We run meal service in care homes and hospitals and build our own ward equipment. We need a self-driving indoor robot that delivers trays in a loading bay open to both sides.

1. Build 20 a year. Parts and assembly should cost under 9,000 euros each. We expect shape changes after the first lot.
2. It carries 30 kg on trays of 430 × 330 mm at 1.2 m/s. The bay is at least 600 mm high.
3. Shelves, a deck tray and the back and top covers follow in a second stage. Provide fixings for two shelves at selectable heights.
4. It fits within 700 × 450 × 1,200 mm (length, width, height) and turns on the spot.
5. Empty, it weighs at most 50 kg, for a two-person lift, and stands a 50 N side push at its top.
6. It climbs and holds on 1:12 ramps and crosses 13 mm door sills.
7. It runs 9 hours a charge at an average of 59 W. It uses our 29.4 V, 4 A chargers and docks. The dock's contacts meet it on its centre line, 113 and 133 mm above the floor, and the dock's beacon is at 212 mm.
8. An emergency stop to ISO 13850 is within a standing person's reach. If power is lost at full speed, the robot stops within 0.7 m on a dry, level floor.
9. It sees people, table edges and drops ahead in time to stop.
10. Spilled drinks must not reach its electronics.
11. One technician changes the battery with hand tools, with the robot standing.

Our workshop turns, mills, welds, cuts and folds sheet, and assembles. Regular suppliers cover castings, mouldings, extrusions, 3D printing, plastics fabrication, grinding, springs, coatings and circuit boards.

**Design reasoning**

**Design decisions**

1. **Size everything for 80 kg.** That is the 50 kg limit plus 30 kg. On 1:12 the slope takes 65 N, 2% rolling drag 16 N and an acceleration of 0.5 m/s² 40 N, so 121 N in all. On 165 mm wheels this is 121 × 0.0825 / 2 = 5.0 N m each, at 139 rpm for 1.2 m/s.

2. **Put the motors in the wheels.** Geared servos with brakes are typically about 150 mm long. Two end to end need 300 mm, and only 285 mm lies between the tyres. They also need couplings and wheel bearings, which the price aim discourages. Bought hub motors give 5 N m rated and 12 N m peak, with bearings, encoder and brake inside. Both sit at mid-length, so the robot turns on the spot.

3. **Let the tyres' load grow with the payload.** Rigidly mounted wheels lose grip in a dip between castors. Sprung vertical slides press with a nearly fixed force. Set for the loaded robot, they would take about 353 N of the 373 N that a 38 kg empty robot weighs.
   - I choose a rocker on each side, with the drive wheel 115 mm ahead of its pivot and a castor behind.
   - The castor's tread trails 124 mm behind the pivot, so the tyre gets 124/239 = 52% of the pivot's load. A 30 N spring on the nose adds 30 × 295/239 = 37 N.
   - I estimate that the tyres bear 45% of the weight with the load central and 34% with it 150 mm forward.
   - Rubber buffers limit the swing to −3.5 and +5 degrees.
   - Both rockers turn on one 16 mm stainless shaft. With 180 N on the tyre and 220 N on a castor swung outward, it bends by 180 × 70 + 220 × 42 = 21.8 N m at the block, or 54 MPa.

4. **Split the door sill into two steps.** A 75 mm castor meeting 13 mm needs a push of 1.16 times its load. I estimate 268 N on the front pair with the load central, so 1.16 × 268 = 311 N. The tyres grip with only 0.6 × 353 = 212 N. A fixed sill wheel, 5 mm clear of the floor and ahead of the castors, meets the sill as an 8 mm step. There the load is 268 × 302/347 = 233 N, and the push 0.78 × 233 = about 180 N.

5. **Close the bay into an arch.** A single rear column would open a third side, but 30 kg at 250 mm puts 74 N m into its foot. Two walls support a shelf at both ends, and the bridge between them carries the upper camera.
   - Walls and bridge are 2 mm S355, folded and welded into channels 224 mm wide and 16 mm deep, flaring to 32 mm at the foot and thinning to 8 mm in the bridge's middle.
   - A 50 N push along the robot at 990 mm stresses the weakest wall section, where an ear's relief meets a window, to about 100 MPa.
   - Press nuts at six heights take the shelves.

6. **Keep the heavy plates low.** The bottom plate is 4 mm steel. Eight aluminium posts carry a 3 mm aluminium plate, and folded side frames carry the deck above it, leaving the scanners' view open. The 6 mm aluminium deck weighs about 3.7 kg before its openings. Steel would add 7 kg at 300 mm height.

7. **Print the shells.** Seven moulds at even 10,000 euros each add 3,500 euros to each of the first 20 robots, and shape changes would scrap them. Thermoforming is cheaper to tool but gives no bosses, lips or ribs. Sintered PA12, 3 mm thick, filled and painted, includes them. The bay liners are routed ABS with solvent-bonded tabs, and the light rim is routed acrylic.

8. **Make loss of power the brake command.** Each motor has a spring-applied 4 N m brake, so both give 2 × 4 / 0.0825 = 97 N. From 1.2 m/s, 80 kg stops in 80 × 1.44 / (2 × 97) = 0.59 m. One stop-button contact feeds the contactor's coil and both brakes directly. The button sits about 1,020 mm high on the hood's left shoulder.

9. **Look further than the stopping distance.** Two laser scanners look out of slots round the ends. Two cameras look up for table edges, and one in the hood looks down at the floor to about 1.1 m ahead.

10. **Store one shift, and let the battery leave forward.** 25.9 V × 26 Ah = 673 Wh, and 673 × 0.8/59 = 9.1 hours once the pack has aged to 80% capacity. With 20.8 Ah it would last 9.1 hours only when new. Denser cells keep its size. The pack suits the 29.4 V chargers. Two screws free the front skirt and two more the battery gate.

11. **Route cables round moving parts and spills.** A motor cable of 6.5 mm and an encoder cable of 4 mm pass each axle's 11 mm bore, with a loop for the swing. Four grommets pass leads through the middle plate, and a fifth, filled with neutral silicone, passes three through the deck to the front wall. Both circuit boards hang face down under the middle plate. There are no hoses.

**Making**

- Laser-cut steel, mostly folded, powder-coated: bottom plate, side frames, walls, bridge, battery holder, fork and camera mounts. Holes near bends are drilled after folding.
- Laser-cut aluminium: middle plate, hatch cover and camera brackets.
- Milled aluminium: deck, rockers and camera cradle. Pivot blocks are sawn from bar and reamed.
- Turned: posts, sill axle and pivot shaft, whose journals are ground in one setting.
- Sintered nylon: two skirts, two side panels, ceiling, hood and front cover.
- Bought: hub motors, castors, sill wheel, bushes, buffers, battery, driver, computer, sensors, screen, switches, labels and fasteners. The springs are wound to drawing.

**Assembly**

1. Fit front castors, posts and buffers to the bottom plate.
2. Build rockers, springs and blocks on the shaft, screw them under the plate, then clamp in the motors. Add the sill wheel.
3. Fit battery holder, driver, contactor, fuses and speakers.
4. Add the equipped middle plate, then the side frames.
5. Join light strip, rim and deck, and fix the deck with its two middle screws.
6. Stand the walls, then add the bridge with its ceiling.
7. Fit brackets, labelled liners and the deck's other four screws, and seal the cables into the deck's grommet. Fit front cover and hood, plug in the stop button, then bed the hatch cover in silicone.
8. Close the side panels and rear skirt, slide in the battery, and fit its gate and the front skirt last.

**Check against the brief**

- Cost: not costed. Hub motors, folded sheet and printed shells serve it. Prices and assembly must be summed against the 9,000 euros before release.
- Payload and speed: 1.2 m/s met, as 120 W at 5 N m is 24 rad/s, or 2.0 m/s on these wheels; 30 kg to be tested.
- Trays: met. There are 448 mm between the wall feet for the tray's 430 mm, and the deck is 398 mm wide for its 330 mm. Its six screws are countersunk and lie flush. Cap screws on washers would stand 7.6 mm proud, and a tray that catches can spill hot drinks on someone. Sideways only friction holds a tray until the deck tray comes, which is to be tested in curves and must set their speed limit.
- Bay height: met, 665 mm against 600 mm.
- Shelf fixings: met, six heights for two shelves.
- Size: met, 610 × 408 × 1,048 mm of 700 × 450 × 1,200 mm, charging contacts included.
- Turning on the spot: met, with both driven wheels at mid-length and swivel castors round them.
- Mass: estimated at 38 kg, to be weighed.
- Side push: missed in the worst castor position, otherwise to be tested. Tipping over a castor's outer edge takes about 373 × 0.148/1.048 = 53 N at the hood's top, but a castor swivelled inward can bring this below 50 N. The narrow body is the cause. It must widen towards the 450 mm allowed, with the front castors further out, and carry ballast on the bottom plate within the 50 kg; how much of each has to be worked out for the worst castor position. The model below still lacks the wider body, the moved castors and the ballast, and must have them before it is released for building.
- Ramp: at constant speed 80 kg takes 81 × 0.0825 / 2 = 3.3 N m of each motor's rated 5 N m, and the brakes' 97 N exceeds the slope's 65 N. Grip is to be tested. With the load forward, climbing needs a friction of 121/267 = 0.45, and still 81/267 = 0.30 at constant speed, so the tyres may slip on a wet ramp. A label on each bay wall asks for evenly filled trays, which bring these down to 121/353 = 0.34 and 81/353 = 0.23. The tyres still need more load, as under sills.
- Sills: to be tested with the load central and a run-up, as the tyres need a friction of 0.64 to climb 13 mm from rest. The 0.6 assumed above falls short of that, so they must be larger or grip better. Missed with 30 kg placed 100 mm forward, where I expect it to stick at 13 mm. Heavy loads belong in the middle, and the labels say so too; the wall feet let a 430 mm tray shift by only 9 mm. The miss stays open: pivot, springs and ballast must be reset to load the tyres more with the nose still down, by amounts to be worked out before release.
- Running time: 673/59 = 11.4 hours with a new battery and 9.1 hours at 80% capacity, to be tested.
- Chargers and dock: heights and voltage met, with contacts at 113 and 133 mm, eyes at 212 mm and 7 × 4.2 = 29.4 V; docking to be tested.
- Emergency stop: height met, 1,020 mm within ISO 13850's 600 to 1,700 mm. The yellow background it asks for isn't in the model yet, and the black dish must get one. The circuit's performance level, at least c, has to be worked out; circuit to be tested.
- Stopping: 0.59 m by calculation, which leaves the brakes 0.09 s to close; to be tested.
- Sensing: to be tested. Only a scanner and the dock receiver watch behind, so the robot reverses slowly and only to dock.
- Spills: to be tested. Until the second-stage deck tray covers them, an open hatch and through holes would let drinks into the base, and one hole lies over the computer. The hatch therefore has a 2 mm cover bedded in neutral silicone, and the holes are blind, 4 mm deep in the 6 mm deck. The same silicone fills the deck's grommet round its cables and lies under the heads of the deck's screws.
- Battery change: four screws with the robot standing; met.

Two further points are unsettled. The front castors are unsprung, so one may hang clear on an uneven floor. The tilt this allows must be calculated with the wider body. A load far back can lift the nose under hard acceleration, so the motor driver limits it to 0.5 m/s². Whether the nose then stays down on a ramp too is to be calculated with the new pivot and ballast, then tested.

design.py (build123d, millimetres) builds the pieces and their assembly, and ends with product, the parts list, where each made piece names the folder of its shop programs. Part 1 of 4:

FILE: design.py
"""Indoor tray-delivery robot with an open arch. +x is forward, the bay opens to both sides."""

import functools
import math

from build123d import *


SIDES = (1, -1)  # left and right, or front and rear
UP = (Align.CENTER, Align.CENTER, Align.MIN)
DOWN = (Align.CENTER, Align.CENTER, Align.MAX)
CLEAR = {3: 3.4, 4: 4.5, 5: 5.5, 6: 6.6, 8: 8.5, 10: 10.5}  # clearance holes by thread
CLINCH = {3: (4.2, 6.3, 1.5), 4: (5.4, 7.9, 2), 5: (6.4, 8.7, 2), 6: (8.7, 11, 4)}  # press nuts: shank, body, height
PILOT, PILOT_DEEP, TAB_CLEAR = 2.3, 11, 3.8  # for 2.9 tapping screws; the wide hole takes up the folds' scatter
SMALL_TAP = 10  # depth of blind M3 threads
SHEET, BEND_R = 2, 2  # all folded steel, S355
FOLD = SHEET + BEND_R
RELIEF = 2.5
SKIN = 3  # wall of all shells
SEAM = 0.6
SHELL_HOLE, SHELL_WELL, BOSS_D = 5.5, 11, 15  # for an M4 screw and washer in a shell: hole, counterbore, boss
WASHERS = {4: (4.3, 9, 0.8)}  # ISO 7089: bore, outside, thickness
SPRING_WASHERS = {3: (3.1, 6.2, 0.8)}  # DIN 127

# Deck; every outline of the base is an offset of its plan
DECK_X, DECK_Y, END_R, CORNER_R = 296, 199, 1900, 45
DECK_Z, DECK_T = 305, 6
DECK_UNDER = DECK_Z - DECK_T
HATCH, HATCH_LEDGE, HATCH_R, HATCH_PLAY, HATCH_COVER_T = (84, 144), 2, 3, 0.3, 2
POCKET_DEEP, POCKET_R = 2.5, 5
POCKETS = [(79, 112, 46, 168), (148, 181, 46, 153), (-42, 42, 111, 159), (217, 238, 46, 96), (208, 250, -10, 10)]  # x0, x1, y0, y1, mirrored both ways
DECK_PITCH, DECK_ROW, DECK_SINK = 224, 177, 13.8
DECK_SCREWS = [(x, s * DECK_ROW) for x in (0, DECK_PITCH, -DECK_PITCH) for s in SIDES]
TRAY_HOLES = [(96, 0, 8), (70, 150, 4), (215, 150, 4), (198, 0, 3), (150, 114, 3), (89, 71, 3), (70, 183, 3)]  # x, y, d, mirrored both ways
BLIND_DEEP = 4  # the tray's and the plug's holes end 2 above the deck's underside, so that no spill gets through
PLUG_HOLES = [(-271 + x, 68 + y) for x, y in ((0, 0), (-5, 0), (4, -5), (4, 5))]
HARNESS_AT, HARNESS_SEAT = (272, 35), 27  # a grommet in the deck, which is counterbored to the middle plate's thickness

# Light rim and skirts
RIM_T, RIM_OUT, RIM_IN, RIM_EDGE = 15, 5, -10, 2
TAPE, TAPE_T = (-9, -1), 0.8  # foam tape carries the rim all round and seals it to the deck
RIM_TOP = DECK_UNDER - TAPE_T
RIM_Z = RIM_TOP - RIM_T
RIM_SCREW, RIM_LUG = (281, 55), 8
RIM_SLEEVE, RIM_HOLE, RIM_WASHER = (4.3, 8, 16), 9, (4.3, 12, 1)  # the screws clamp only the sleeves, and the washers lie 0.2 under the acrylic
GROOVE, GROOVE_DEEP, FEED_X = (-7, -2), 9, -150  # for the light strip; it opens downward, so that nothing runs in or collects
SKIRT_Z, SKIRT_TOP, SKIRT_FOOT_OUT = 25, RIM_Z - 1, -2
SEAM_X = 123
SLOT_X, SLOT_Z0, SLOT_Z1, SLOT_CHAMFER = 138, 227, 256, 2
SLOT_THROAT = (215, 31)  # where the slot's back walls reach the scanner
PANEL_LUG, LUG_W, LUG_H = (103, 183), 16, 10
SKIRT_SCREW = (137, (SLOT_Z0 + SLOT_Z1) / 2)  # y, z: at the back of the scanner slot, so an end skirt comes off the standing robot
PRONG_IN, PRONG_GAP, PRONG_Y, PRONG_X = -13, 0.4, 45, (130, 150)  # ribs over and under the bottom plate's edge
RIB_IN, RIB_GAP, LIP, LIP_T, LIP_GAP, LIP_SPANS = -8, 0.8, 9, 2, 0.5, [(105, 190), (210, 280)]
LEDGE_Z = 276  # a rib that rests each side panel's top on its side frame, so that it can't be pushed in
CONTACT, CONTACT_Z, CONTACT_SEAT, CONTACT_PAD, CONTACT_HOLES = (24, 10, 14), (133, 113), 295, 5, 17
CONTACT_BOSS, TERMINAL_T = (8, CONTACT_PAD + 3), 0.75  # reaches through the skirt, so that its terminal is clamped on metal
DOCK_EYE_D, DOCK_EYE_PITCH, DOCK_EYE_Z = 10, 24, 212
PANEL_Z, SWITCH_X, RELEASE_X, SOCKET_X = 245, -70, 0, 70  # main switch, the brake release's key switch and charging socket in the left panel
WELL, WELL_DEEP = (196, 46), 12  # they end 2 or more under the panel's face, clear of door frames
KEY_HOLE, KEY_NOTCH = 22.5, (3.4, 13.1)  # IEC 60947-5-1 panel hole, 22.3 to 22.7, and the width and reach of its notch

# Walls and bridge
WEB_X, FLANGE_X, FLARE_X, FRAME_Y = 256, 272, 288, 112
FLARE_Z = (335, 416)
JOINT_Z, JOINT_X, JOINT_PITCH = 845, 265.5, 85
WINDOW_Y = (25, 77)
WALL_WINDOWS, BRIDGE_WINDOW = [(346, 398), (444, 512), (574, 640), (785, 809)], (874, 900)
FOOT_X, FOOT_Y, FOOT_R, HEEL_Y, TONGUE = 224, (13, 105), 12, 78, (277, 10)
FOOT_SCREWS = [(247, 24), (247, -24), (247, 97), (247, -97), (280, 88), (280, -88), (268, 0)]
EAR_Y, EAR_HOLE_Y, EAR_R = 132, 121, 8
WALL_EARS, BRIDGE_EAR = [(478, 548), (666, 740)], (872, 936)
TABS = [(338, 1), (503, -1), (707, 1), (888, -1)]  # height of each liner tab, and the side of its pin
TAB, TAB_PITCH, TAB_PIN, TAB_PIN_L, TAB_SUNK = (26, 8), 7, 4, 5, 1
COVER_RISE = 23  # from a tab to the front cover's screw above it
WALL_LUG, REST = (-18, 32), (28, 287)  # the rest's width, and the x of its tip
TENON, TENON_PLAY = (-3, 17), 0.1  # places each lug for welding
SHELF_Y, SHELF_Z = 92, (489, 532, 597, 640, 683, 726)
ARCH_X, ARCH_Z = 222, 940  # centre of the bridge's corners
ARCH_R = WEB_X - ARCH_X
BRIDGE_FLOOR, BRIDGE_TOP = ARCH_Z + ARCH_R + SHEET, ARCH_Z + FLANGE_X - ARCH_X
WAIST_X, WAIST_Z, WAIST_CHAMFER = 96, 982, 3
TOP_LIP, TOP_LIP_Y = (104, 184), 130
FLOOR_WINDOWS = [(-65, -29), (22, 131)]
POST_AT, POST_D, STRAP_SCREW_X = (118, 120), 10, 136
STRAP_X, STRAP_WINDOW, STRAP_PITCH, STRAP_FLANGE = (110, 145), (16, 40), 64, (108, 11)
STRAP_STUDS = [(-130, -26), (-130, -90)]

# Liners and ceiling
BAY_X, LINER_T, LINER_TOP = 250, 4, 903
LINER_BACK = BAY_X + LINER_T
LINER_EDGE = [(172, LINER_TOP), (185, 370), (196, 314)]
LINER_Z, LINER_CLEAR, LINER_NOTCH_Y = DECK_Z + 1, DECK_Z + 6, 116
TOE_X, TOE_Z = 243, (320, 350)
EDGE_HOLES, BUSH = [(158, 884), (165, 703), (168, 521), (172, 340)], (5, 8, 12)
STRIP_W, STRIP_Z, STRIP_PLAY = 22, (464, 746), 0.4
SOLE = (8, 76, 3)
LABEL, LABEL_Z = (140, 60, 0.2), 820  # above the highest shelf
CEILING_Y, CEILING_Z, CEILING_CURL = 167, 970, 8
CEILING_HOLE_Z, CEILING_HOLE_Y, CEILING_BUSH, CEILING_TAB_Z = 912, (112, 153), (8, 11, 14), 915
TAB_L, BRIDGE_POST_L = FLANGE_X - SHEET - LINER_BACK + TAB_SUNK, BRIDGE_TOP - SHEET - CEILING_Z - SKIN

# Hood and front cover
FACE_X, FACE_EDGE, FACE_R = 294, 259, 35
FACE_Z, FACE_FOOT_Y, HOOD_Y, HOOD_R, HOOD_TOP, HOOD_BACK = 310, 169, 155, 120, 1048, 235
CLIPS, CLIP_H = [(745, 800), (696, 712), (530, 600), (492, 506), (430, 484)], 3.5
HOOD_SCREW_Z, HOOD_RIB_Y = 928, 97
HOOD_LIP, HOOD_NOTCH = 10, (80, 104, 6)
COVER_PLAY = (1, 0, 0)  # the cover's lowest holes are slots, for a sintered length that strays by 0.3%
# The stop button stands in a dish on the hood's left shoulder, inside the hood's own outline and in ISO 13850's reach of 600 to 1700
STOP_X, STOP_TILT, STOP_SUNK, STOP_SEAT, STOP_HOLE, STOP_TRAVEL = 272, 45, 12, 26, 16.2, 4
SCREEN, SCREEN_GLASS, SCREEN_Z, SCREEN_SCREWS = (146, 234, 14), (136, 217), 770, (81, 90)  # 10.1 inch, upright

# Camera brackets
BRACKET_T, BRACKET_R, BRACKET_Y, BRACKET_X, BRACKET_KNEE, SLOPE = 3, 4, 38, 145, 209, 26.5
BRACKET_SCREWS = [(x, s * 28) for x in (154, 190) for s in SIDES]
BRACKET_WINDOW_Y, BASE_WINDOW, SLOPE_WINDOW = 17, (160, 192), (16, 52)
HORN_Y, HORN_AT, HORN_TOP, HORN_SCREW_Z = (41, 57), 63, 1033, 1023
REAR_TIP, FRONT_TIP = 93, 85
CRADLE, CRADLE_SLOT, CRADLE_AT, CRADLE_HOLES = (24, 48, 18), (8, 12), 80, (8, 16)
CRADLE_NOTCH, CRADLE_PITCH = (3, 5), 14
CRADLE_NOTCHES = [(CRADLE[0] / 2, (k - 1.5) * CRADLE_PITCH) for k in range(4)]

# Depth cameras. The hood's looks down, square to its bracket, and sees the floor from 0.12 to 1.1 m ahead of the skirt.
# The skirt's two look up, and see a table's edge from 0.25 to 1.4 m ahead.
CAMERA, CAMERA_HOLE_Y, CAMERA_FIELD = (19, 90, 22), 22, 45
HOOD_CAMERA_AT, HOOD_SILL = 75, 948
SKIRT_LENS, SKIRT_PITCH, SKIRT_BROW = (281, 110, 155), 45, 194
SCOOP, SCOOP_T, SCOOP_GAP, APERTURE = (84, 18), 2, 0.5, (72, 14)
MOUNT_W, MOUNT_FOOT, MOUNT_SCREW = 56, 186, (197, 18)

# Chassis
CASTOR_X, CASTOR_Y, CASTOR_H, CASTOR_D, CASTOR_W, CASTOR_TREAD, CASTOR_TRAIL, CASTOR_STEM = 213, 120, 87, 75, 62, 21.5, 26, (10, 20)
BOTTOM_T, PLATE_T, BOTTOM_OUT, MIDDLE_OUT = 4, 3, -5, -1
BOTTOM_Z, MIDDLE_Z = CASTOR_H + BOTTOM_T, 200  # upper faces
MIDDLE_UNDER = MIDDLE_Z - PLATE_T
POST_L, PILLAR_D, TAP_DEEP = MIDDLE_UNDER - BOTTOM_Z, 14, 17
SIDE_POST, FRONT_POST, REAR_POST = (90, 120), (240, 72), (-266, 55)  # the battery slides out between the front posts
WHEEL_BAY = [(14, 58, 8), (14, 88, 3), (35, 88, 6), (35, 119, 6), (54, 138, 6), (90, 138, 8), (90, 210)]  # half of it: cables, carrier, brake, tyre
CASTOR_BAY = [(-112, 93, 4), (-112, 130, 4), (-152, 130, 8), (-152, 210), (-310, 210), (-310, 80), (-268, 80, 8), (-245, 48, 20), (-180, 48, 20), (-152, 93, 8)]
CABLE_HOLES, CABLE_HOLE_D, HAND_WINDOW = {"front": (140, 85), "rear": (-160, 72)}, 20, (50, 78, 60, 40)  # nothing bare and live lies under them
SIDE_Y, SIDE_FOOT_Y, SIDE_TOP_Y, SIDE_WAIST, SIDE_ARM, SIDE_ARM_Z = 150, 108, 186.5, 125, 238, 263
SIDE_WINDOW, SIDE_ARM_HOLES, ARM_HOLE_D, ARM_HOLE_Z, SIDE_TAB = (50, 56), (150, 180, 210), 14, 277, 10

# Hub motors, along each one's own axis, outward from the middle of its tyre
WHEEL_D, WHEEL_W, TRACK = 165, 45, 330
AXLE_Z, WHEEL_Y = WHEEL_D / 2, TRACK / 2
DRUM_D, BEAD, CORE, BRAKE = 132, 18, (106, -12, 10), (80, -35)
AXLE_D, AXLE_AF, AXLE_END, AXLE_BORE, AXLE_BORE_END = 20, 17, -73, 11, -45

# Suspension. Each carrier is a rocker with a drive wheel at its front and a rear castor at its tail, and the front castors are fixed.
# The body stands on those and on the pivot, which lies so far back that on a level floor 30 kg anywhere in the bay leave the nose down.
# A spring on each rocker's nose presses its tyre down: the tyres bear 53% of the weight empty, 45% with 30 kg in the middle and 34% with 30 kg at x = 150.
PIVOT_X, PIVOT_Z, PIVOT_D, PIVOT_BAR, PIVOT_PLAY, END_FLOAT = -115, 52, 16, 20, 0.04, 0.3
SWING = (-3.5, 5)  # degrees, the wheel rising: enough for a sill of 13 and for both ends of a 5 degree ramp
SLIDE_BUSH, END_WASHER = (18, 12, 24, 1), (6.4, 25, 1.5)  # outside, length, flange, flange thickness
CARRIER_Y, CARRIER_T, CARRIER_BOSS, CARRIER_R = 111, 30, 17, 10
NOSE_X, NOSE_Z, NOSE_T, TAIL_X, TAIL_T, NECK_X = 73, 55, 12, -CASTOR_X - 14, 20, (-112, -134, -148)
CLAMP_X, CLAMP_Z, CLAMP_GAP, CAP_T, CAP_SCREW = 25, AXLE_Z + AXLE_AF / 2, 0.3, 10, (17.5, 7.5)
BLOCK, BLOCK_SCREW, DOWEL = (46, 20, 50), 15, (4, 12)
DOWEL_SEAT, DOWEL_HOLE = DOWEL[0] - 0.02, DOWEL[0] + 0.1  # tight in the block, free in the plate
BLOCK_Y = CARRIER_Y - CARRIER_T / 2 - SLIDE_BUSH[3] - BLOCK[1] / 2
SHOULDER_Y, PIVOT_END = BLOCK_Y - BLOCK[1] / 2 - 0.1, CARRIER_Y + CARRIER_T / 2 + SLIDE_BUSH[3] + END_FLOAT
BUFFER_D, BUFFER_H, BUFFER_STUD = 20, 20, 10
NOSE_STOP_X, TAIL_STOP_X, STOP_POST_L = 56, -189, 65
SPRING_WIRE, SPRING_D, SPRING_COILS, SPRING_FREE = 1.8, 26, 5, 56  # round the nose's buffer: 1.5 N/mm, 30 N as fitted, 15 and 53 N at the stops
SPRING_SEAT, SPRING_Z = SPRING_D + 1, NOSE_Z - 3.5
SPRING_L = CASTOR_H - SPRING_Z

# Sill wheel. It hangs clear of the floor ahead of the front castors, and parts a 13 mm sill into steps of 8 and 6.
SILL_X, SILL_LIFT = 232, 5
SILL_D, SILL_W, SILL_RIM, SILL_HUB, SILL_BUSH, SILL_WALL = 75, 32, 59, (30, 38), (12, 20), 3.4
SILL_Z = SILL_D / 2 + SILL_LIFT
SILL_AXLE = (8.2, SILL_BUSH[0] - 0.2, SILL_HUB[1] + 1)  # a tube that the bolt clamps between the fork's cheeks: bore, outside, length
FORK_CHEEK, FORK_EYE, FORK_FOOT, FORK_SCREW, FORK_SINK = (56, 16), 12, 41, (20, 32), 9.2

# Electrical units
BATTERY, BATTERY_X, BATTERY_PLAY = (190, 115, 72), 105, 0.5
BATTERY_PORTS = {"plus": (-44, 58), "minus": (-44, 34)}  # y, z on its front face
HOLDER_TOP = BOTTOM_Z + BATTERY[2] + BATTERY_PLAY
HOLDER_W, HOLDER_FOOT, HOLDER_SCREWS = 30, 22, [(-110, 18), (-110, -18), (0, 72), (0, -72)]
PAD, PAD_T, PAD_SQUEEZE = 56, 3, 1
GATE_X, GATE_TOP, GATE_SCREW, GATE_TONGUE, GATE_SLOT = BATTERY[0] / 2 + PAD_T - PAD_SQUEEZE, 186, (18, 178), 30, 5
DRIVER_AT, DRIVER, DRIVER_SCREW = (-100, 0), (94, 132, 31), (35, 72)
DRIVER_PORTS = {"left phases": (32, 52), "left encoder": (32, 34), "right phases": (32, -52), "right encoder": (32, -34), "plus": (-6, -52), "minus": (-26, -52), "CAN": (32, 0)}
CONTACTOR_AT, CONTACTOR, CONTACTOR_SCREW = (190, -86), (38, 44), 25
CONTACTOR_PORTS = {"in": (10, 0), "out": (-10, 0), "coil": (0, 11)}
FUSE_AT, FUSE, FUSE_SCREW, BOND_AT = (218, -165), (72, 34, 20), 42, (273, -166)
FUSE_PORTS = {name: (17 * (k % 4 - 1.5), 8.5 * SIDES[k // 4]) for k, name in enumerate(("charge", "logic", "drives", "plus", "board minus", "driver minus", "minus", "bond"))}
SPEAKER_AT, SPEAKER_W, SPEAKER_PITCH, SPEAKER_H = (140, 150), 52, 42, 34
COMPUTER_AT, COMPUTER, COMPUTER_SCREW = (120, 0), (110, 100, 40), (40, 35)
COMPUTER_PORTS = {"left camera": (45, 42), "hood camera": (45, 30), "screen": (45, 18), "front scanner": (45, 0), "right camera": (45, -42),
                  "left speaker": (-45, 42), "supply": (-45, 30), "control": (-45, 18), "rear scanner": (-45, 0), "right speaker": (-45, -42)}
SCANNER_X, SCANNER_BASE, SCANNER_HEAD, SCANNER_SCREW = 238, (60, 22), (56, 52), 22
RECEIVER_X, RECEIVER, RECEIVER_SCREW = 280, (14, 72, 19), 28
LIGHT, LIGHT_GAP = (3, 8), 12
TIE_BASE, TIE_LOOP, TIE_Y, TIE_Z = (19, 19, 4), (13.4, 5.2), HARNESS_AT[1], (420, 543)
LOOM_X, LOOM_Y = 80, -101  # two ties under the middle plate keep the battery's four long leads off the right wheel
PASS_Y, PASS_TIE, GUARD, GUARD_T = 98, 45, (8, 14), 2  # the hood's two leads pass the bridge's joint beside the screen, over an edge guard and tied on both sides of it
BOARD_T, BOARD_R, STANDOFF_D, STANDOFF_L, BOARD_INSET = 1.6, 3, 4.2, 10, 5
BOARD_Z = MIDDLE_Z - STANDOFF_L  # both boards hang face down under the middle plate, which keeps spills off them
POWER_AT, POWER_BOARD = (-145, 0), (120, 84)
POWER_PORTS = {"dock": (-42, 33), "charge": (-24, 34), "socket": (13, 34), "stop": (28.5, 34), "release": (43, 34), "right brake": (53, 17), "left brake": (53, 5),
               "supply": (-42, -34), "coil": (-27, -34), "light": (-13, -34), "control": (19.5, -34), "computer": (42, -33)}
CONTROL_AT, CONTROL_BOARD = (-35, 0), (80, 56)
CONTROL_PORTS = {"power": (-14, 21), "computer": (18, 21), "CAN": (20, -21), "receiver": (-16, -21)}


def mirrored(x, y):
    """A point and its images across both middle planes."""
    return list(dict.fromkeys((a * x + 0, b * y + 0) for a in SIDES for b in SIDES))


def around(at, offsets):
    return [(at[0] + x, at[1] + y) for x, y in offsets]


def board_holes(size):
    return mirrored(size[0] / 2 - BOARD_INSET, size[1] / 2 - BOARD_INSET)


def abreast(x, y):
    """A point and its image on the right side."""
    return [(x, s * y) for s in SIDES]


POSTS = mirrored(*SIDE_POST) + abreast(*FRONT_POST) + abreast(*REAR_POST)
CASTOR_AT = abreast(CASTOR_X, CASTOR_Y) + abreast(-CASTOR_X, CARRIER_Y)
BLOCKS, NOSE_STOPS, TAIL_STOPS = abreast(PIVOT_X, BLOCK_Y), abreast(NOSE_STOP_X, CARRIER_Y), abreast(TAIL_STOP_X, CARRIER_Y)
BLOCK_SCREWS = [p for at in BLOCKS for p in around(at, mirrored(BLOCK_SCREW, 0))]
PANEL_SCREWS = mirrored(*PANEL_LUG)
SPEAKERS = abreast(*SPEAKER_AT)
SPEAKER_SCREWS = [p for at in SPEAKERS for p in around(at, mirrored(SPEAKER_PITCH / 2, SPEAKER_PITCH / 2))]
UNIT_SCREWS = around(DRIVER_AT, mirrored(*DRIVER_SCREW)) + around(CONTACTOR_AT, mirrored(CONTACTOR_SCREW, 0)) + around(FUSE_AT, mirrored(FUSE_SCREW, 0))
HOLDER_FEET = around((BATTERY_X, 0), HOLDER_SCREWS)
POWER_HOLES, CONTROL_HOLES = board_holes(POWER_BOARD) + mirrored(0, POWER_BOARD[1] / 2 - BOARD_INSET), board_holes(CONTROL_BOARD)
STANDOFFS = around(POWER_AT, POWER_HOLES) + around(CONTROL_AT, CONTROL_HOLES)
SENSOR_SCREWS = (around(COMPUTER_AT, mirrored(*COMPUTER_SCREW)) + around((-RECEIVER_X, 0), mirrored(0, RECEIVER_SCREW))
                 + [p for s in SIDES for p in around((s * SCANNER_X, 0), mirrored(SCANNER_SCREW, SCANNER_SCREW))])
FORK_SCREWS = around((SILL_X, 0), mirrored(*FORK_SCREW))
TIES = [(TIE_Y, z) for z in TIE_Z] + [(PASS_Y, JOINT_Z - s * PASS_TIE) for s in SIDES]
MOUNT_SCREWS = [p for s in SIDES for p in around((0, s * SKIRT_LENS[1]), abreast(*MOUNT_SCREW))]
GROMMETS = [p for at in CABLE_HOLES.values() for p in abreast(*at)]
SKIRT_CAMERAS = [Location((SKIRT_LENS[0], s * SKIRT_LENS[1], SKIRT_LENS[2]), (0, -SKIRT_PITCH, 0)) for s in SIDES]


# Shapes that several pieces share

def across(y):
    """The plane at y with sketch axes x and z; its normal is -y."""
    return Plane.XZ.offset(-y)


def aim(point, way=(0, 0, 1)):
    """Puts a part's z axis along way."""
    return Plane(point, z_dir=way).location


def block(x0, x1, y0, y1, z0, z1):
    return Solid.make_box(abs(x1 - x0), abs(y1 - y0), abs(z1 - z0), Plane((min(x0, x1), min(y0, y1), min(z0, z1))))


def patch(u0, u1, v0, v1, r=0):
    """A rectangle by its limits, with corners of radius r."""
    with BuildSketch() as sketch:
        with Locations(((u0 + u1) / 2, (v0 + v1) / 2)):
            Rectangle(abs(u1 - u0), abs(v1 - v0))
        if r:
            fillet(sketch.vertices(), r)
    return sketch.sketch


def outline(*corners):
    """A polygon; a third number rounds that corner."""
    flat = [c[:2] for c in corners]
    turning = sum(a[0] * b[1] - a[1] * b[0] for a, b in zip(flat, flat[1:] + flat[:1]))
    with BuildSketch() as sketch:
        Polygon(*(flat if turning > 0 else flat[::-1]), align=None)
        for u, v, r in (c for c in corners if len(c) == 3):
            fillet(sketch.vertices().sort_by_distance((u, v, 0))[0], r)
    return sketch.sketch


def bend(start, end, first, second, r=BEND_R, t=SHEET):
    """Sheet bent about the axis from start to end; first and second point from the axis to the two flats."""
    a, b, u, v = Vector(start), Vector(end), Vector(first).normalized(), Vector(second).normalized()
    section = Face(Wire.make_polygon([a + u * r, b + u * r, b + u * (r + t), a + u * (r + t)]))
    return Solid.revolve(section, u.get_angle(v), Axis(a, u.cross(v)))


def turned(*profile):
    """A solid about z from (diameter, z) corners."""
    return Solid.revolve(Face(Wire.make_polygon([(d / 2, 0, z) for d, z in profile])), 360, Axis.Z)


def plan(out=0, z=0):
    """The deck's outline, grown by out."""
    y, r = DECK_Y + out, END_R + out
    x = DECK_X - END_R + math.sqrt(r * r - y * y)
    with BuildSketch(Plane.XY.offset(z)) as sketch:
        with BuildLine():
            for s in SIDES:
                ThreePointArc((s * x, -s * y), (s * (DECK_X + out), 0), (s * x, s * y))
                Line((s * x, s * y), (-s * x, s * y))
        make_face()
        fillet(sketch.vertices(), CORNER_R + out)
    return sketch.sketch


def boss(x, y, z, d=BOSS_D, play=0):
    """A bar that runs forward from x; play draws it out upward and downward."""
    with BuildPart() as bar:
        with BuildSketch(Plane.YZ.offset(x)):
            with Locations((y, z)):
                SlotCenterToCenter(play, d, rotation=90) if play else Circle(d / 2)
        extrude(amount=DECK_X / 4)
    return bar.part


def screw_well(x, y, z, play=0):
    """What an M4 screw with its washer takes from a boss that ends at x."""
    return [boss(x, y, z, SHELL_HOLE, play), boss(x + SKIN, y, z, SHELL_WELL, play)]


def scoop(camera, z0, z1, wall=0):
    """The recess that a tilted camera looks out of, between two heights; with wall, its outside."""
    near, far = SCOOP_GAP + SCOOP_T - wall, 4 * CAMERA[0]
    half = SCOOP[1] / 2 + wall
    wide = half + (far - near) * math.tan(math.radians(CAMERA_FIELD / 2))
    with BuildPart() as recess:
        extrude(camera * (Plane.XZ * outline((near, -half), (far, -wide), (far, wide), (near, half))), SCOOP[0] / 2 + wall, both=True)
        add(block(0, 2 * DECK_X, -DECK_Y, DECK_Y, z0 - wall, z1 + wall), mode=Mode.INTERSECT)
    return recess.part


def aperture(camera):
    with BuildPart() as opening:
        with BuildSketch(Plane(camera * Plane.YZ.location)):
            SlotOverall(*APERTURE)
        extrude(amount=2 * SCOOP_T)
    return opening.part


# The base's outside

def deck_pockets():
    return list({(*sorted((a * x0, a * x1)), *sorted((b * y0, b * y1))): 0 for x0, x1, y0, y1 in POCKETS for a in SIDES for b in SIDES})


def deck_holes():
    """Blind holes and tapped holes, as x, y, d."""
    blind = [(*p, d) for x, y, d in TRAY_HOLES for p in mirrored(x, y)] + [(*p, 3) for p in PLUG_HOLES]
    tapped = [(s * x, s * y, 5) for s in SIDES for x, y in FOOT_SCREWS] + [(*p, 4) for p in mirrored(*RIM_SCREW)]
    return blind, tapped


def make_deck():
    blind, tapped = deck_holes()
    with BuildPart() as deck:
        extrude(plan(0, DECK_UNDER), DECK_T)
        with BuildSketch(Plane.XY.offset(DECK_Z)):
            for limits in deck_pockets():
                add(patch(*limits, POCKET_R))
            RectangleRounded(*HATCH, HATCH_R)
        extrude(amount=-POCKET_DEEP, mode=Mode.SUBTRACT)
        with BuildSketch(Plane.XY.offset(DECK_Z)):
            RectangleRounded(HATCH[0] - 2 * HATCH_LEDGE, HATCH[1] - 2 * HATCH_LEDGE, HATCH_R)
            for x, y, d in tapped:
                with Locations((x, y)):
                    Circle(d / 2)
        extrude(amount=-DECK_T, mode=Mode.SUBTRACT)
        with BuildSketch(Plane.XY.offset(DECK_Z)):
            for x, y, d in blind:
                with Locations((x, y)):
                    Circle(d / 2)
        extrude(amount=-BLIND_DEEP, mode=Mode.SUBTRACT)
        with Locations(*[(*p, DECK_Z) for p in DECK_SCREWS]):  # flush, so that no tray catches
            CounterSinkHole(CLEAR[6] / 2, DECK_SINK / 2, DECK_T, 90)
        with Locations((*HARNESS_AT, DECK_Z)):
            CounterBoreHole(CABLE_HOLE_D / 2, HARNESS_SEAT / 2, DECK_T - PLATE_T)
    return deck.part


def make_hatch_cover():
    """Bedded on the hatch's ledge in neutral silicone, which is cut to lift it."""
    with BuildPart() as cover:
        with BuildSketch():
            RectangleRounded(HATCH[0] - 2 * HATCH_PLAY, HATCH[1] - 2 * HATCH_PLAY, HATCH_R)
        extrude(amount=HATCH_COVER_T)
    return cover.part


def make_light_rim():
    with BuildPart() as rim:
        with BuildSketch(Plane.XY.offset(RIM_Z)) as ring:
            add(plan(RIM_OUT))
            add(plan(RIM_IN), mode=Mode.SUBTRACT)
            for x, y in mirrored(*RIM_SCREW):  # screw lugs
                add(patch(x - math.copysign(RIM_LUG, x), x + math.copysign(1.6 * RIM_LUG, x), y - RIM_LUG, y + RIM_LUG, 5))
            inner = ring.face().inner_wires()[0].vertices()
            fillet([v for v in inner if abs(v.X) > RIM_SCREW[0] and abs(v.Y) < 2 * RIM_SCREW[1]], 5)
        extrude(amount=RIM_T)
        fillet(rim.faces().sort_by(Axis.Z)[-1].outer_wire().edges(), RIM_EDGE)
        with Locations(*[(x, y, RIM_TOP) for x, y in mirrored(*RIM_SCREW)]):
            Hole(RIM_HOLE / 2)
        with BuildSketch(Plane.XY.offset(RIM_Z)):
            add(plan(GROOVE[1]))
            add(plan(GROOVE[0]), mode=Mode.SUBTRACT)
            with Locations((FEED_X, DECK_Y + RIM_IN)):  # the lead comes in here
                Rectangle(GROOVE[1] - GROOVE[0], 2 * (GROOVE[0] - RIM_IN + 1))
        extrude(amount=GROOVE_DEEP, mode=Mode.SUBTRACT)
    return rim.part


def make_rim_tape():
    with BuildPart() as tape:
        with BuildSketch(Plane.XY.offset(RIM_TOP)):
            add(plan(TAPE[1]))
            add(plan(TAPE[0]), mode=Mode.SUBTRACT)
        extrude(amount=TAPE_T)
    return tape.part


def skirt_out(z):
    """How far the skirt stands outside the deck: upright above the slot, drawn in towards the floor."""
    return RIM_OUT + (SKIRT_FOOT_OUT - RIM_OUT) * max(SLOT_Z0 - z, 0) / (SLOT_Z0 - SKIRT_Z)


@functools.cache
def base_body(wall=0):
    with BuildPart() as body:
        loft([plan(skirt_out(z) - wall, z) for z in (SKIRT_Z, SLOT_Z0)], ruled=True)
        extrude(plan(RIM_OUT - wall, SLOT_Z0), SKIRT_TOP - SLOT_Z0)
    return body.part


def scanner_fan(wall=0):
    """What the scanner sweeps, seen from above."""
    half = [(SLOT_THROAT[0] - wall * 1.1, SLOT_THROAT[1]), (SLOT_X - wall, DECK_Y - 14), (SLOT_X - wall, DECK_Y + 20), (DECK_X + 20, DECK_Y + 20)]
    return outline(*half, *[(x, -y) for x, y in half[::-1]])


@functools.cache
def end_skirt():
    """The shell round one end, with its scanner slot."""
    far = DECK_X + 30
    with BuildPart() as skirt:
        add(base_body())
        with BuildPart(mode=Mode.PRIVATE) as room:
            add(base_body(SKIN))
            extrude(Pos(0, 0, SLOT_Z0 - SKIN) * scanner_fan(SKIN), SLOT_Z1 - SLOT_Z0 + 2 * SKIN, mode=Mode.SUBTRACT)
            with BuildSketch(Plane.XY.offset(MIDDLE_Z + RIB_GAP)):  # rib over the middle plate's edge
                Rectangle(2 * far, 2 * far)
                add(plan(RIB_IN), mode=Mode.SUBTRACT)
            extrude(amount=SKIN, mode=Mode.SUBTRACT)
            with BuildSketch(*[Plane.XY.offset(z) for z in (BOTTOM_Z + PRONG_GAP, CASTOR_H - PRONG_GAP - SKIN)]):
                add([patch(0, far, -PRONG_Y, PRONG_Y), patch(*PRONG_X, -far, far)])
                add(plan(PRONG_IN), mode=Mode.SUBTRACT)
            extrude(amount=SKIN, mode=Mode.SUBTRACT)
            add([boss(SIDE_WAIST + FOLD, s * SKIRT_SCREW[0], SKIRT_SCREW[1]) for s in SIDES], mode=Mode.SUBTRACT)
        add(room.part, mode=Mode.SUBTRACT)
        add(block(SEAM_X + SEAM / 2, far, -far, far, 0, DECK_Z), mode=Mode.INTERSECT)
        extrude(Pos(0, 0, SLOT_Z0) * scanner_fan(), SLOT_Z1 - SLOT_Z0, mode=Mode.SUBTRACT)
        with BuildPart(mode=Mode.SUBTRACT):  # the chamfer along the slot's lower edge
            extrude(Pos(0, 0, SLOT_Z0) * scanner_fan(), -SLOT_CHAMFER - 1)
            loft([plan(RIM_OUT - SLOT_CHAMFER, SLOT_Z0), plan(RIM_OUT + 1, SLOT_Z0 - SLOT_CHAMFER - 1)], ruled=True, mode=Mode.SUBTRACT)
        with BuildSketch(Plane.XY.offset(SLOT_Z0 - SKIN)):  # it slides on past the scanner
            add(patch(SLOT_X, SCANNER_X, -SLOT_THROAT[1] - 1, SLOT_THROAT[1] + 1))
            with Locations((SCANNER_X, 0)):
                Circle(SLOT_THROAT[1] + 1)
        extrude(amount=SLOT_Z1 - SLOT_Z0 + SKIN, mode=Mode.SUBTRACT)
        for s in SIDES:
            add(screw_well(SIDE_WAIST + FOLD, s * SKIRT_SCREW[0], SKIRT_SCREW[1]), mode=Mode.SUBTRACT)
    return skirt.part


def make_front_skirt():
    with BuildPart() as skirt:
        add(end_skirt())
        for camera in SKIRT_CAMERAS:  # camera windows
            add(scoop(camera, BOTTOM_Z, SKIRT_BROW, SCOOP_T) & base_body(1))
            add([scoop(camera, BOTTOM_Z, SKIRT_BROW), aperture(camera)], mode=Mode.SUBTRACT)
    return skirt.part


def make_rear_skirt():
    with BuildPart() as skirt:
        add(end_skirt())
        w = CONTACT[0] / 2 + 5
        add(block(CONTACT_SEAT - CONTACT_PAD, CONTACT_SEAT + 1, -w, w, CONTACT_Z[1] - 10, CONTACT_Z[0] + 10))
        with BuildSketch(Plane.YZ.offset(CONTACT_SEAT)):
            with Locations(*[(0, z) for z in CONTACT_Z]):
                Rectangle(CONTACT[0] + 0.6, CONTACT[1] + 0.6)
        extrude(amount=10, mode=Mode.SUBTRACT)
        with BuildSketch(Plane.YZ.offset(RECEIVER_X)):
            with Locations(*[(s * CONTACT_HOLES / 2, z) for z in CONTACT_Z for s in SIDES]):
                Circle(CLEAR[3] / 2)
            with Locations(*[(0, z) for z in CONTACT_Z]):
                Circle(CONTACT_BOSS[0] / 2 + 0.3)
            with Locations((0, DOCK_EYE_Z)), GridLocations(DOCK_EYE_PITCH, 0, 3, 1):
                Circle(DOCK_EYE_D / 2)
        extrude(amount=30, mode=Mode.SUBTRACT)
    return skirt.part


def panel_section(outer, inner, z0, z1):
    """A band of the side panel's section, between two depths under its face."""
    heights = [z0, *([SLOT_Z0] if z0 < SLOT_Z0 < z1 else []), z1]
    return outline(*[(DECK_Y + skirt_out(z) - outer, z) for z in heights], *[(DECK_Y + skirt_out(z) - inner, z) for z in heights[::-1]])


def make_right_panel():
    half, w = SEAM_X - SEAM / 2, LUG_W / 2
    with BuildPart() as panel:
        extrude(Plane.YZ * panel_section(0, SKIN, SKIRT_Z, SKIRT_TOP), half, both=True)
        add(block(-half + LIP, half - LIP, DECK_Y + RIB_IN, DECK_Y + skirt_out(MIDDLE_Z) - 1, MIDDLE_Z + RIB_GAP, MIDDLE_Z + RIB_GAP + SKIN))
        add(block(-half + LIP, half - LIP, SIDE_Y + SHEET + LIP_GAP, DECK_Y + skirt_out(LEDGE_Z) - 1, LEDGE_Z, LEDGE_Z + SKIN))
        for s in SIDES:
            for span in LIP_SPANS:  # lips that the end skirts trap
                extrude(Plane.YZ.offset(s * (half - LIP / 2)) * panel_section(1, SKIN + LIP_GAP + LIP_T, *span), LIP / 2, both=True)
                extrude(Plane.YZ.offset(s * half) * panel_section(SKIN + LIP_GAP, SKIN + LIP_GAP + LIP_T, *span), LIP - 1, both=True)
            add(block(s * (PANEL_LUG[0] - w), s * (PANEL_LUG[0] + w), PANEL_LUG[1] - w, DECK_Y + skirt_out(BOTTOM_Z) - 1, BOTTOM_Z, BOTTOM_Z + LUG_H))
        with Locations(*[(s * PANEL_LUG[0], PANEL_LUG[1], BOTTOM_Z) for s in SIDES]):
            Cylinder(2.5, LUG_H - 2, align=UP, mode=Mode.SUBTRACT)  # M4 heat-set insert
    return panel.part


def make_left_panel():
    face = DECK_Y + RIM_OUT
    floor = face - WELL_DEEP
    with BuildPart() as panel:
        add(make_right_panel())
        for y, grow, deep, mode in ((face - 1, SKIN, WELL_DEEP + SKIN - 1, Mode.ADD), (face, 0, WELL_DEEP, Mode.SUBTRACT)):
            with BuildSketch(across(y)):
                with Locations((0, PANEL_Z)):
                    SlotOverall(WELL[0] + 2 * grow, WELL[1] + 2 * grow)
            extrude(amount=deep, mode=mode)
        with BuildSketch(across(floor)):
            with Locations((SWITCH_X, PANEL_Z)):
                Rectangle(28.6, 22.1)  # rocker switch cut-out, 28.5 x 22 and up to 0.2 over
            with Locations((RELEASE_X, PANEL_Z)):
                Circle(KEY_HOLE / 2)
                Rectangle(*KEY_NOTCH, align=(Align.CENTER, Align.MIN))
            with Locations((SOCKET_X, PANEL_Z)):
                Circle(16.4 / 2)  # GX16 panel hole
        extrude(amount=SKIN, mode=Mode.SUBTRACT)
    return panel.part


def make_charging_contact():
    d, long = CONTACT_BOSS
    with BuildPart() as contact:
        Box(*CONTACT, align=UP)
        chamfer(contact.faces().sort_by(Axis.Z)[-1].edges(), 1)
        Cylinder(d / 2, long, align=DOWN)
        with Locations(*mirrored(CONTACT_HOLES / 2, 0), (0, 0, -long)):
            Cylinder(1.5, SMALL_TAP, align=UP, mode=Mode.SUBTRACT)  # M3
    return contact.part


# The black frame

def ear(z0, z1, s):
    """A tab folded outward from a side flange, on side s."""
    with BuildPart() as tab:
        y, x = s * (FRAME_Y + BEND_R), FLANGE_X - FOLD
        add(bend((x, y, z0), (x, y, z1), (0, -s, 0), (1, 0, 0)))
        extrude(Plane.YZ.offset(FLANGE_X - SHEET) * outline((y, z0), (s * EAR_Y, z0, EAR_R), (s * EAR_Y, z1, EAR_R), (y, z1)), SHEET)
    return tab.part


def ear_notch(z0, z1):
    """What an ear and its reliefs take from the flange."""
    x, out = FLANGE_X - FOLD, FLARE_X + 1
    return outline((out, z0 - RELIEF), (x - 1.5, z0 - RELIEF), (x - 1.5, z0), (x, z0), (x, z1), (x - 1.5, z1), (x - 1.5, z1 + RELIEF), (out, z1 + RELIEF))


def tab_holes(z, pin):
    """Heights and sizes of the holes for one liner tab."""
    return [(z + pin * TAB_PITCH, TAB_PIN + 0.8), (z - pin * TAB_PITCH, TAB_CLEAR)]


def make_wall():
    root, y_in, z0, z1 = WEB_X + FOLD, FRAME_Y - FOLD, DECK_Z + FOLD, JOINT_Z - FOLD
    sill, (a, b) = WALL_WINDOWS[2][0], (RELIEF - WINDOW_Y[1], RELIEF - WINDOW_Y[1] + REST[0])
    with BuildPart() as wall:
        with BuildSketch(Plane.YZ.offset(WEB_X)):
            add(patch(-y_in, y_in, z0, z1))
            for s in SIDES:
                for span in WALL_WINDOWS:
                    add(patch(s * WINDOW_Y[0], s * WINDOW_Y[1], *span, 2), mode=Mode.SUBTRACT)
                with Locations(*[(s * SHELF_Y, z) for z in SHELF_Z]):
                    Circle(CLINCH[5][0] / 2, mode=Mode.SUBTRACT)
            add([patch(a - RELIEF, b + RELIEF, sill - FOLD, sill + FOLD), *[patch(y, y + RELIEF, sill - FOLD - 1.5, sill) for y in (a - RELIEF, b)]], mode=Mode.SUBTRACT)
        extrude(amount=SHEET)
        # a rest for the rear cover, which is not fitted, folded out of one window
        add(bend((root, a, sill - FOLD), (root, b, sill - FOLD), (-1, 0, 0), (0, 0, 1)))
        extrude(Pos(0, 0, sill) * outline((root, a), (REST[1], a, EAR_R), (REST[1], b, EAR_R), (root, b)), -SHEET)
        for s in SIDES:
            # side flange, flared at the foot, with its heel and ears
            add(bend((root, s * y_in, z0), (root, s * y_in, z1), (-1, 0, 0), (0, s, 0)))
            with BuildSketch(across(s * (FRAME_Y - SHEET / 2))):
                add(outline((root, z0), (FLARE_X, z0), (FLARE_X, FLARE_Z[0], 60), (FLANGE_X, FLARE_Z[1], 120), (FLANGE_X, JOINT_Z), (root, JOINT_Z)))
                for span in WALL_EARS:
                    add(ear_notch(*span), mode=Mode.SUBTRACT)
                add(patch(FLANGE_X - SHEET - TENON_PLAY, FLANGE_X + TENON_PLAY, TABS[0][0] + TENON[0] - TENON_PLAY, TABS[0][0] + TENON[1] + TENON_PLAY), mode=Mode.SUBTRACT)
            extrude(amount=SHEET / 2, both=True)
            add([ear(*span, s) for span in WALL_EARS])
            add(bend((root + RELIEF, s * y_in, z0), (FLARE_X, s * y_in, z0), (0, s, 0), (0, 0, -1)))
            extrude(Pos(0, 0, DECK_Z) * outline((root + RELIEF, s * y_in), (FLARE_X, s * y_in), (FLARE_X, s * HEEL_Y, 4), (root + RELIEF, s * HEEL_Y, 4)), SHEET)
            # foot, under the liner
            x, (a, b) = WEB_X - BEND_R, (s * y for y in FOOT_Y)
            add(bend((x, a, z0), (x, b, z0), (1, 0, 0), (0, 0, -1)))
            extrude(Pos(0, 0, DECK_Z) * outline((x, a), (FOOT_X, a, FOOT_R), (FOOT_X, b, FOOT_R), (x, b)), SHEET)
        add(bend((root, -TONGUE[1], z0), (root, TONGUE[1], z0), (-1, 0, 0), (0, 0, -1)))
        extrude(Pos(0, 0, DECK_Z) * outline((root, -TONGUE[1]), (TONGUE[0], -TONGUE[1], 3), (TONGUE[0], TONGUE[1], 3), (root, TONGUE[1])), SHEET)
        # the flange that the bridge stands on
        y = y_in - RELIEF
        add(bend((root, -y, z1), (root, y, z1), (-1, 0, 0), (0, 0, 1)))
        add(block(root, FLANGE_X, -y, y, JOINT_Z - SHEET, JOINT_Z))
        with Locations(*[(x, y, DECK_Z) for x, y in FOOT_SCREWS]):
            Cylinder(CLEAR[5] / 2, SHEET, align=UP, mode=Mode.SUBTRACT)
        with Locations((JOINT_X, 0, JOINT_Z)), GridLocations(0, JOINT_PITCH, 1, 3):
            Cylinder(CLINCH[4][0] / 2, SHEET, align=DOWN, mode=Mode.SUBTRACT)
        with BuildSketch(Plane.YZ.offset(FLANGE_X)):
            for tab in TABS[1:3]:
                for z, d in (*tab_holes(*tab), (tab[0] + COVER_RISE, CLINCH[4][0])):
                    with Locations(*[(s * EAR_HOLE_Y, z) for s in SIDES]):
                        Circle(d / 2)
        extrude(amount=-SHEET, mode=Mode.SUBTRACT)
    return wall.part


def make_wall_lug():
    """The lowest ear of each flange: its tenon sits in a slot, and it is welded on along its y axis."""
    with BuildPart() as lug:
        with BuildSketch():
            add(outline((0, WALL_LUG[0]), (EAR_Y - FRAME_Y, WALL_LUG[0], EAR_R), (EAR_Y - FRAME_Y, WALL_LUG[1], EAR_R), (0, WALL_LUG[1])))
            add(patch(-SHEET, 0, *TENON))
            for y, d in (*tab_holes(0, TABS[0][1]), (COVER_RISE, CLINCH[4][0])):
                with Locations((EAR_HOLE_Y - FRAME_Y, y)):
                    Circle(d / 2, mode=Mode.SUBTRACT)
        extrude(amount=SHEET / 2, both=True)
    return lug.part


def make_bridge_web():
    y, root, z0 = FRAME_Y - SHEET, WEB_X + FOLD, JOINT_Z + FOLD
    with BuildPart() as web:
        with BuildSketch(Plane.XY.offset(BRIDGE_FLOOR)):
            Rectangle(2 * ARCH_X, 2 * y)
            for s in SIDES:
                for span in FLOOR_WINDOWS:
                    add(patch(*span, s * WINDOW_Y[0], s * WINDOW_Y[1], 2), mode=Mode.SUBTRACT)
                with Locations(*[(s * x, y) for x, y in BRACKET_SCREWS]):
                    Circle(1.5, mode=Mode.SUBTRACT)  # M3: four threads in S355 bear 3 kN, and the ceiling leaves no room for a nut
        extrude(amount=-SHEET)
        for e in SIDES:
            add(bend((e * ARCH_X, -y, ARCH_Z), (e * ARCH_X, y, ARCH_Z), (0, 0, 1), (e, 0, 0), ARCH_R))
            with BuildSketch(Plane.YZ.offset(e * (WEB_X + SHEET / 2))):
                add(patch(-y, y, z0, ARCH_Z))
                for s in SIDES:
                    add(patch(s * WINDOW_Y[0], s * WINDOW_Y[1], *BRIDGE_WINDOW, 2), mode=Mode.SUBTRACT)
            extrude(amount=SHEET / 2, both=True)
            add(bend((e * root, -y, z0), (e * root, y, z0), (-e, 0, 0), (0, 0, -1)))
            add(block(e * root, e * FLANGE_X, -y, y, JOINT_Z, JOINT_Z + SHEET))
            with Locations((e * JOINT_X, 0, JOINT_Z)), GridLocations(0, JOINT_PITCH, 1, 3):
                Cylinder(CLEAR[4] / 2, SHEET, align=UP, mode=Mode.SUBTRACT)
    return web.part

def make_bridge_cheek():
    y, z = FRAME_Y + BEND_R, BRIDGE_TOP - FOLD
    half = [(WAIST_X, WAIST_Z), (WAIST_X, BRIDGE_TOP - WAIST_CHAMFER), (WAIST_X + WAIST_CHAMFER, BRIDGE_TOP), (FLANGE_X, BRIDGE_TOP, FLANGE_X - ARCH_X),
            (FLANGE_X, JOINT_Z), (WEB_X, JOINT_Z), (WEB_X, BRIDGE_FLOOR - SHEET, ARCH_R)]
    with BuildPart() as cheek:
        with BuildSketch(across(FRAME_Y)):
            add(outline(*half, *[(-c[0], *c[1:]) for c in half[::-1]]))
            add(ear_notch(*BRIDGE_EAR), mode=Mode.SUBTRACT)
            add(mirror(ear_notch(*BRIDGE_EAR), Plane.YZ, mode=Mode.PRIVATE), mode=Mode.SUBTRACT)
            for e in SIDES:
                a, b = TOP_LIP
                add([patch(e * a, e * b, z, BRIDGE_TOP), patch(e * (a - RELIEF), e * a, z - 1.5, BRIDGE_TOP), patch(e * b, e * (b + RELIEF), z - 1.5, BRIDGE_TOP)], mode=Mode.SUBTRACT)
        extrude(amount=SHEET)
        tab = ear(*BRIDGE_EAR, 1)
        add([tab, tab.mirror(Plane.YZ)])
        for e in SIDES:
            a, b = (e * x for x in TOP_LIP)
            add(bend((a, y, z), (b, y, z), (0, -1, 0), (0, 0, 1)))
            extrude(Pos(0, 0, BRIDGE_TOP) * outline((a, y), (a, TOP_LIP_Y, 3), (b, TOP_LIP_Y, 3), (b, y)), -SHEET)
            for x, d in ((POST_AT[0], TAB_CLEAR), (STRAP_SCREW_X, CLINCH[3][0])):
                with Locations((e * x, POST_AT[1], BRIDGE_TOP)):
                    Cylinder(d / 2, SHEET, align=DOWN, mode=Mode.SUBTRACT)
        with BuildSketch(Plane.YZ):
            for height, d in (*tab_holes(*TABS[3]), (CEILING_TAB_Z, TAB_CLEAR), (HOOD_SCREW_Z, CLINCH[4][0])):
                with Locations((EAR_HOLE_Y, height)):
                    Circle(d / 2)
        extrude(amount=FLANGE_X, both=True, mode=Mode.SUBTRACT)
    return cheek.part


def make_cross_strap():
    x, z, (y, deep) = FOLD - STRAP_X[1], BRIDGE_TOP - BEND_R, STRAP_FLANGE
    with BuildPart() as strap:
        with BuildSketch(Plane.XY.offset(BRIDGE_TOP)):
            add(patch(-STRAP_X[1], -STRAP_X[0], -TOP_LIP_Y, TOP_LIP_Y, 3))
            add([patch(-STRAP_X[1], x, -y, y), *[patch(-STRAP_X[1], x + 1.5, s * y, s * (y + RELIEF)) for s in SIDES]], mode=Mode.SUBTRACT)
            with Locations((-sum(STRAP_X) / 2, 0)), GridLocations(0, STRAP_PITCH, 1, 3):
                RectangleRounded(*STRAP_WINDOW, 2, mode=Mode.SUBTRACT)
            with Locations(*[(-x, s * POST_AT[1]) for x in (POST_AT[0], STRAP_SCREW_X) for s in SIDES]):
                Circle(TAB_CLEAR / 2, mode=Mode.SUBTRACT)
            with Locations(*STRAP_STUDS):
                Circle(1.5, mode=Mode.SUBTRACT)  # M3, for the top cover, which is not fitted
        extrude(amount=SHEET)
        add(bend((x, -y, z), (x, y, z), (0, 0, 1), (-1, 0, 0)))
        add(block(-STRAP_X[1], SHEET - STRAP_X[1], -y, y, BRIDGE_TOP + SHEET - deep, z))
    return strap.part


# Camera brackets: a base, a slope, and two upright horns for the cover

SLOPE_UP = Vector(-math.sin(math.radians(SLOPE)), 0, math.cos(math.radians(SLOPE)))
KNEE = Vector(BRACKET_KNEE, 0, BRIDGE_FLOOR + BRACKET_T + BRACKET_R)
RAMP = Plane(KNEE - SLOPE_UP * (BRACKET_R + BRACKET_T), x_dir=(SLOPE_UP.Z, 0, -SLOPE_UP.X), z_dir=SLOPE_UP)  # the slope's underside
HORN_AXIS = RAMP.from_local_coords((HORN_AT, 0, BRACKET_T + BRACKET_R))
HORN_FACE = HORN_AXIS.X + BRACKET_R  # towards the bay
HOOD_CAMERA = Plane(RAMP.from_local_coords((HOOD_CAMERA_AT, 0, -CAMERA[0])), x_dir=-SLOPE_UP, z_dir=RAMP.x_dir).location


def camera_bracket(length):
    wide = Vector(0, BRACKET_Y, 0)
    with BuildPart() as bracket:
        with BuildSketch(Plane.XY.offset(BRIDGE_FLOOR)):
            add(outline((BRACKET_KNEE, -BRACKET_Y), (BRACKET_KNEE, BRACKET_Y), (BRACKET_X, BRACKET_Y, 3), (BRACKET_X, -BRACKET_Y, 3)))
            add(patch(*BASE_WINDOW, -BRACKET_WINDOW_Y, BRACKET_WINDOW_Y, 4), mode=Mode.SUBTRACT)
        extrude(amount=BRACKET_T)
        with Locations(*[(x, y, BRIDGE_FLOOR + BRACKET_T) for x, y in BRACKET_SCREWS]):
            CounterSinkHole(CLEAR[3] / 2, 3.4, BRACKET_T, 90)
        add(bend(KNEE - wide, KNEE + wide, (0, 0, -1), -SLOPE_UP, BRACKET_R, BRACKET_T))
        arm = HORN_AT - 18
        half = [(0, BRACKET_Y), (arm, BRACKET_Y), (arm + 6, HORN_Y[1]), (HORN_AT, HORN_Y[1]), (HORN_AT, HORN_Y[0]), (HORN_AT - 4, HORN_Y[0]), (HORN_AT - 4, BRACKET_Y), (length, BRACKET_Y)]
        with BuildSketch(RAMP):
            add(outline(*half, *[(u, -v) for u, v in half[::-1]]))
            add(patch(*SLOPE_WINDOW, -BRACKET_WINDOW_Y, BRACKET_WINDOW_Y, 4), mode=Mode.SUBTRACT)
        extrude(amount=BRACKET_T)
        for s in SIDES:
            a, b = (s * y for y in HORN_Y)
            add(bend(HORN_AXIS + (0, a, 0), HORN_AXIS + (0, b, 0), -SLOPE_UP, (1, 0, 0), BRACKET_R, BRACKET_T))
            with BuildSketch(Plane.YZ.offset(HORN_FACE)):
                add(outline((a, HORN_AXIS.Z), (b, HORN_AXIS.Z), (b, HORN_TOP, 6), (a, HORN_TOP, 6)))
                with Locations(((a + b) / 2, HORN_SCREW_Z + 1)):
                    SlotOverall(6, CLEAR[3], rotation=90, mode=Mode.SUBTRACT)
            extrude(amount=BRACKET_T)
    return bracket.part


def make_rear_bracket():
    with BuildPart() as bracket:
        add(camera_bracket(REAR_TIP))
        with Locations(RAMP), Locations(*[(CRADLE_AT + CRADLE_HOLES[0], s * CRADLE_HOLES[1], BRACKET_T) for s in SIDES]):
            CounterSinkHole(CLEAR[3] / 2, 3.4, BRACKET_T, 90)
    return bracket.part


def make_front_bracket():
    with BuildPart() as bracket:
        add(camera_bracket(FRONT_TIP))
        with Locations(RAMP), Locations(*[(HOOD_CAMERA_AT, s * CAMERA_HOLE_Y, BRACKET_T) for s in SIDES]):
            CounterSinkHole(CLEAR[3] / 2, 3.4, BRACKET_T, 90)
    return bracket.part


def make_camera_mount():
    """Hangs from the middle plate and bears a skirt camera by its back."""
    seat = Plane(Location((SKIRT_LENS[0], 0, SKIRT_LENS[2]), (0, -SKIRT_PITCH, 0)) * Plane.YZ.offset(-CAMERA[0]).location)
    inner = seat.offset(-FOLD)
    rise = (MIDDLE_UNDER - FOLD - inner.origin.Z) / seat.y_dir.Z
    knee, wide = inner.from_local_coords((0, rise)), Vector(0, MOUNT_W / 2, 0)
    w, low = MOUNT_W / 2, -CAMERA[2] / 2
    with BuildPart() as mount:
        with BuildSketch(seat):
            add(outline((-w, rise), (-w, low, 3), (w, low, 3), (w, rise)))
            add(holes(mirrored(CAMERA_HOLE_Y, 0), CLEAR[3]), mode=Mode.SUBTRACT)
        extrude(amount=-SHEET)
        add(bend(knee - wide, knee + wide, seat.z_dir, (0, 0, 1)))
        with BuildSketch(Plane.XY.offset(MIDDLE_UNDER)):
            add(outline((knee.X, -w), (knee.X, w), (MOUNT_FOOT, w, 3), (MOUNT_FOOT, -w, 3)))
            add(holes(abreast(*MOUNT_SCREW), CLINCH[4][0]), mode=Mode.SUBTRACT)
        extrude(amount=-SHEET)
    return mount.part


def make_camera_cradle():
    """A slotted block for a rear camera, which is not fitted."""
    with BuildPart() as cradle:
        Box(*CRADLE, align=DOWN)
        with Locations((0, 0, -CRADLE[2])):
            Box(CRADLE_SLOT[0], CRADLE[1], CRADLE_SLOT[1], align=UP, mode=Mode.SUBTRACT)
        with Locations(*[(CRADLE_HOLES[0], s * CRADLE_HOLES[1]) for s in SIDES]):
            Cylinder(1.5, SMALL_TAP, align=DOWN, mode=Mode.SUBTRACT)  # M3
        with Locations(*CRADLE_NOTCHES):
            Cylinder(CRADLE_NOTCH[0] / 2, CRADLE_NOTCH[1], align=DOWN, mode=Mode.SUBTRACT)
    return cradle.part


# The bay's lining

def liner_outline():
    top, knee, toe = LINER_EDGE
    with BuildSketch() as sketch:
        with BuildLine():
            Polyline((0, LINER_TOP), top, knee)
            TangentArc(knee, toe, tangent=(knee[0] - top[0], knee[1] - top[1]))
            Polyline(toe, (toe[0], LINER_Z), (LINER_NOTCH_Y, LINER_Z), (LINER_NOTCH_Y, LINER_CLEAR), (0, LINER_CLEAR))
            mirror(about=Plane.YZ)
        make_face()
        fillet([v for v in sketch.vertices() if abs(abs(v.X) - LINER_NOTCH_Y) < 0.1 and v.Y > LINER_Z + 1], 4.5)
    return sketch.sketch


def make_liner():
    with BuildPart() as liner:
        with BuildSketch(Plane.XZ):  # a flat sheet that sweeps out to a toe
            with BuildLine():
                Polyline((TOE_X, TOE_Z[0]), (TOE_X, LINER_Z), (LINER_BACK, LINER_Z), (LINER_BACK, LINER_TOP), (BAY_X, LINER_TOP), (BAY_X, TOE_Z[1]))
                TangentArc((BAY_X, TOE_Z[1]), (TOE_X, TOE_Z[0]), tangent=(0, -1))
            make_face()
        extrude(amount=DECK_Y, both=True)
        extrude(Plane.YZ * liner_outline(), DECK_X, dir=(1, 0, 0), mode=Mode.INTERSECT)
        with BuildSketch(Plane.YZ.offset(LINER_BACK)):
            with Locations(*[(s * y, z) for y, z in EDGE_HOLES for s in SIDES]):
                Circle(BUSH[1] / 2)
            with Locations(*[(s * SHELF_Y, sum(STRIP_Z) / 2) for s in SIDES]):
                SlotOverall(STRIP_Z[1] - STRIP_Z[0], STRIP_W, rotation=90)
        extrude(amount=TOE_X - LINER_BACK, mode=Mode.SUBTRACT)
        with BuildSketch(Plane.YZ.offset(LINER_BACK)):  # seats that locate the tabs
            with Locations(*[(s * EAR_HOLE_Y, z) for z, _ in TABS for s in SIDES]):
                RectangleRounded(TAB[1] + 0.2, TAB[0] + 0.2, 2.6)
        extrude(amount=-TAB_SUNK, mode=Mode.SUBTRACT)
    return liner.part


def make_shelf_strip():
    with BuildPart() as strip:
        with BuildSketch():
            SlotOverall(STRIP_Z[1] - STRIP_Z[0] - STRIP_PLAY, STRIP_W - STRIP_PLAY, rotation=90)
            with Locations(*[(0, z - sum(STRIP_Z) / 2) for z in SHELF_Z]):
                Circle(CLEAR[5] / 2, mode=Mode.SUBTRACT)
        extrude(amount=WEB_X - BAY_X)
    return strip.part


def make_liner_tab():
    with BuildPart() as tab:
        with BuildSketch():
            RectangleRounded(*TAB, 2.5)
        extrude(amount=TAB_L)
        with Locations((TAB_PITCH, 0, TAB_L)):
            Cylinder(TAB_PIN / 2, TAB_PIN_L, align=UP)
        chamfer(tab.edges().sort_by(Axis.Z)[-1], 0.5)
        with Locations((-TAB_PITCH, 0, TAB_L)):
            Hole(PILOT / 2, PILOT_DEEP)
    return tab.part


def make_liner_sole():
    with BuildPart() as sole:
        Box(*SOLE, align=(Align.MIN, Align.CENTER, Align.MIN))
    return sole.part


def make_load_label():
    with BuildPart() as label:
        with BuildSketch():
            RectangleRounded(*LABEL[:2], 4)
        extrude(amount=LABEL[2])
    return label.part


def bush_outside(sizes):
    _, seat, head = sizes
    return [(seat - 0.7, -LINER_T), (seat - 0.1, 0.3 - LINER_T), (seat - 0.1, 0), (head, 0)]


def headed_bush(sizes):
    bore, _, head = sizes
    with BuildPart() as bush:
        add(turned((bore, -LINER_T), *bush_outside(sizes), (head, LINER_T), (bore, LINER_T)))
    return bush.part


def make_edge_bush():
    return headed_bush(BUSH)


def make_ceiling_bush():
    return headed_bush(CEILING_BUSH)


def make_bridge_post():
    with BuildPart() as post:
        Cylinder(POST_D / 2, BRIDGE_POST_L, align=UP)
        chamfer(post.edges().sort_by(Axis.Z)[-1], 0.5)
        Hole(PILOT / 2)
    return post.part
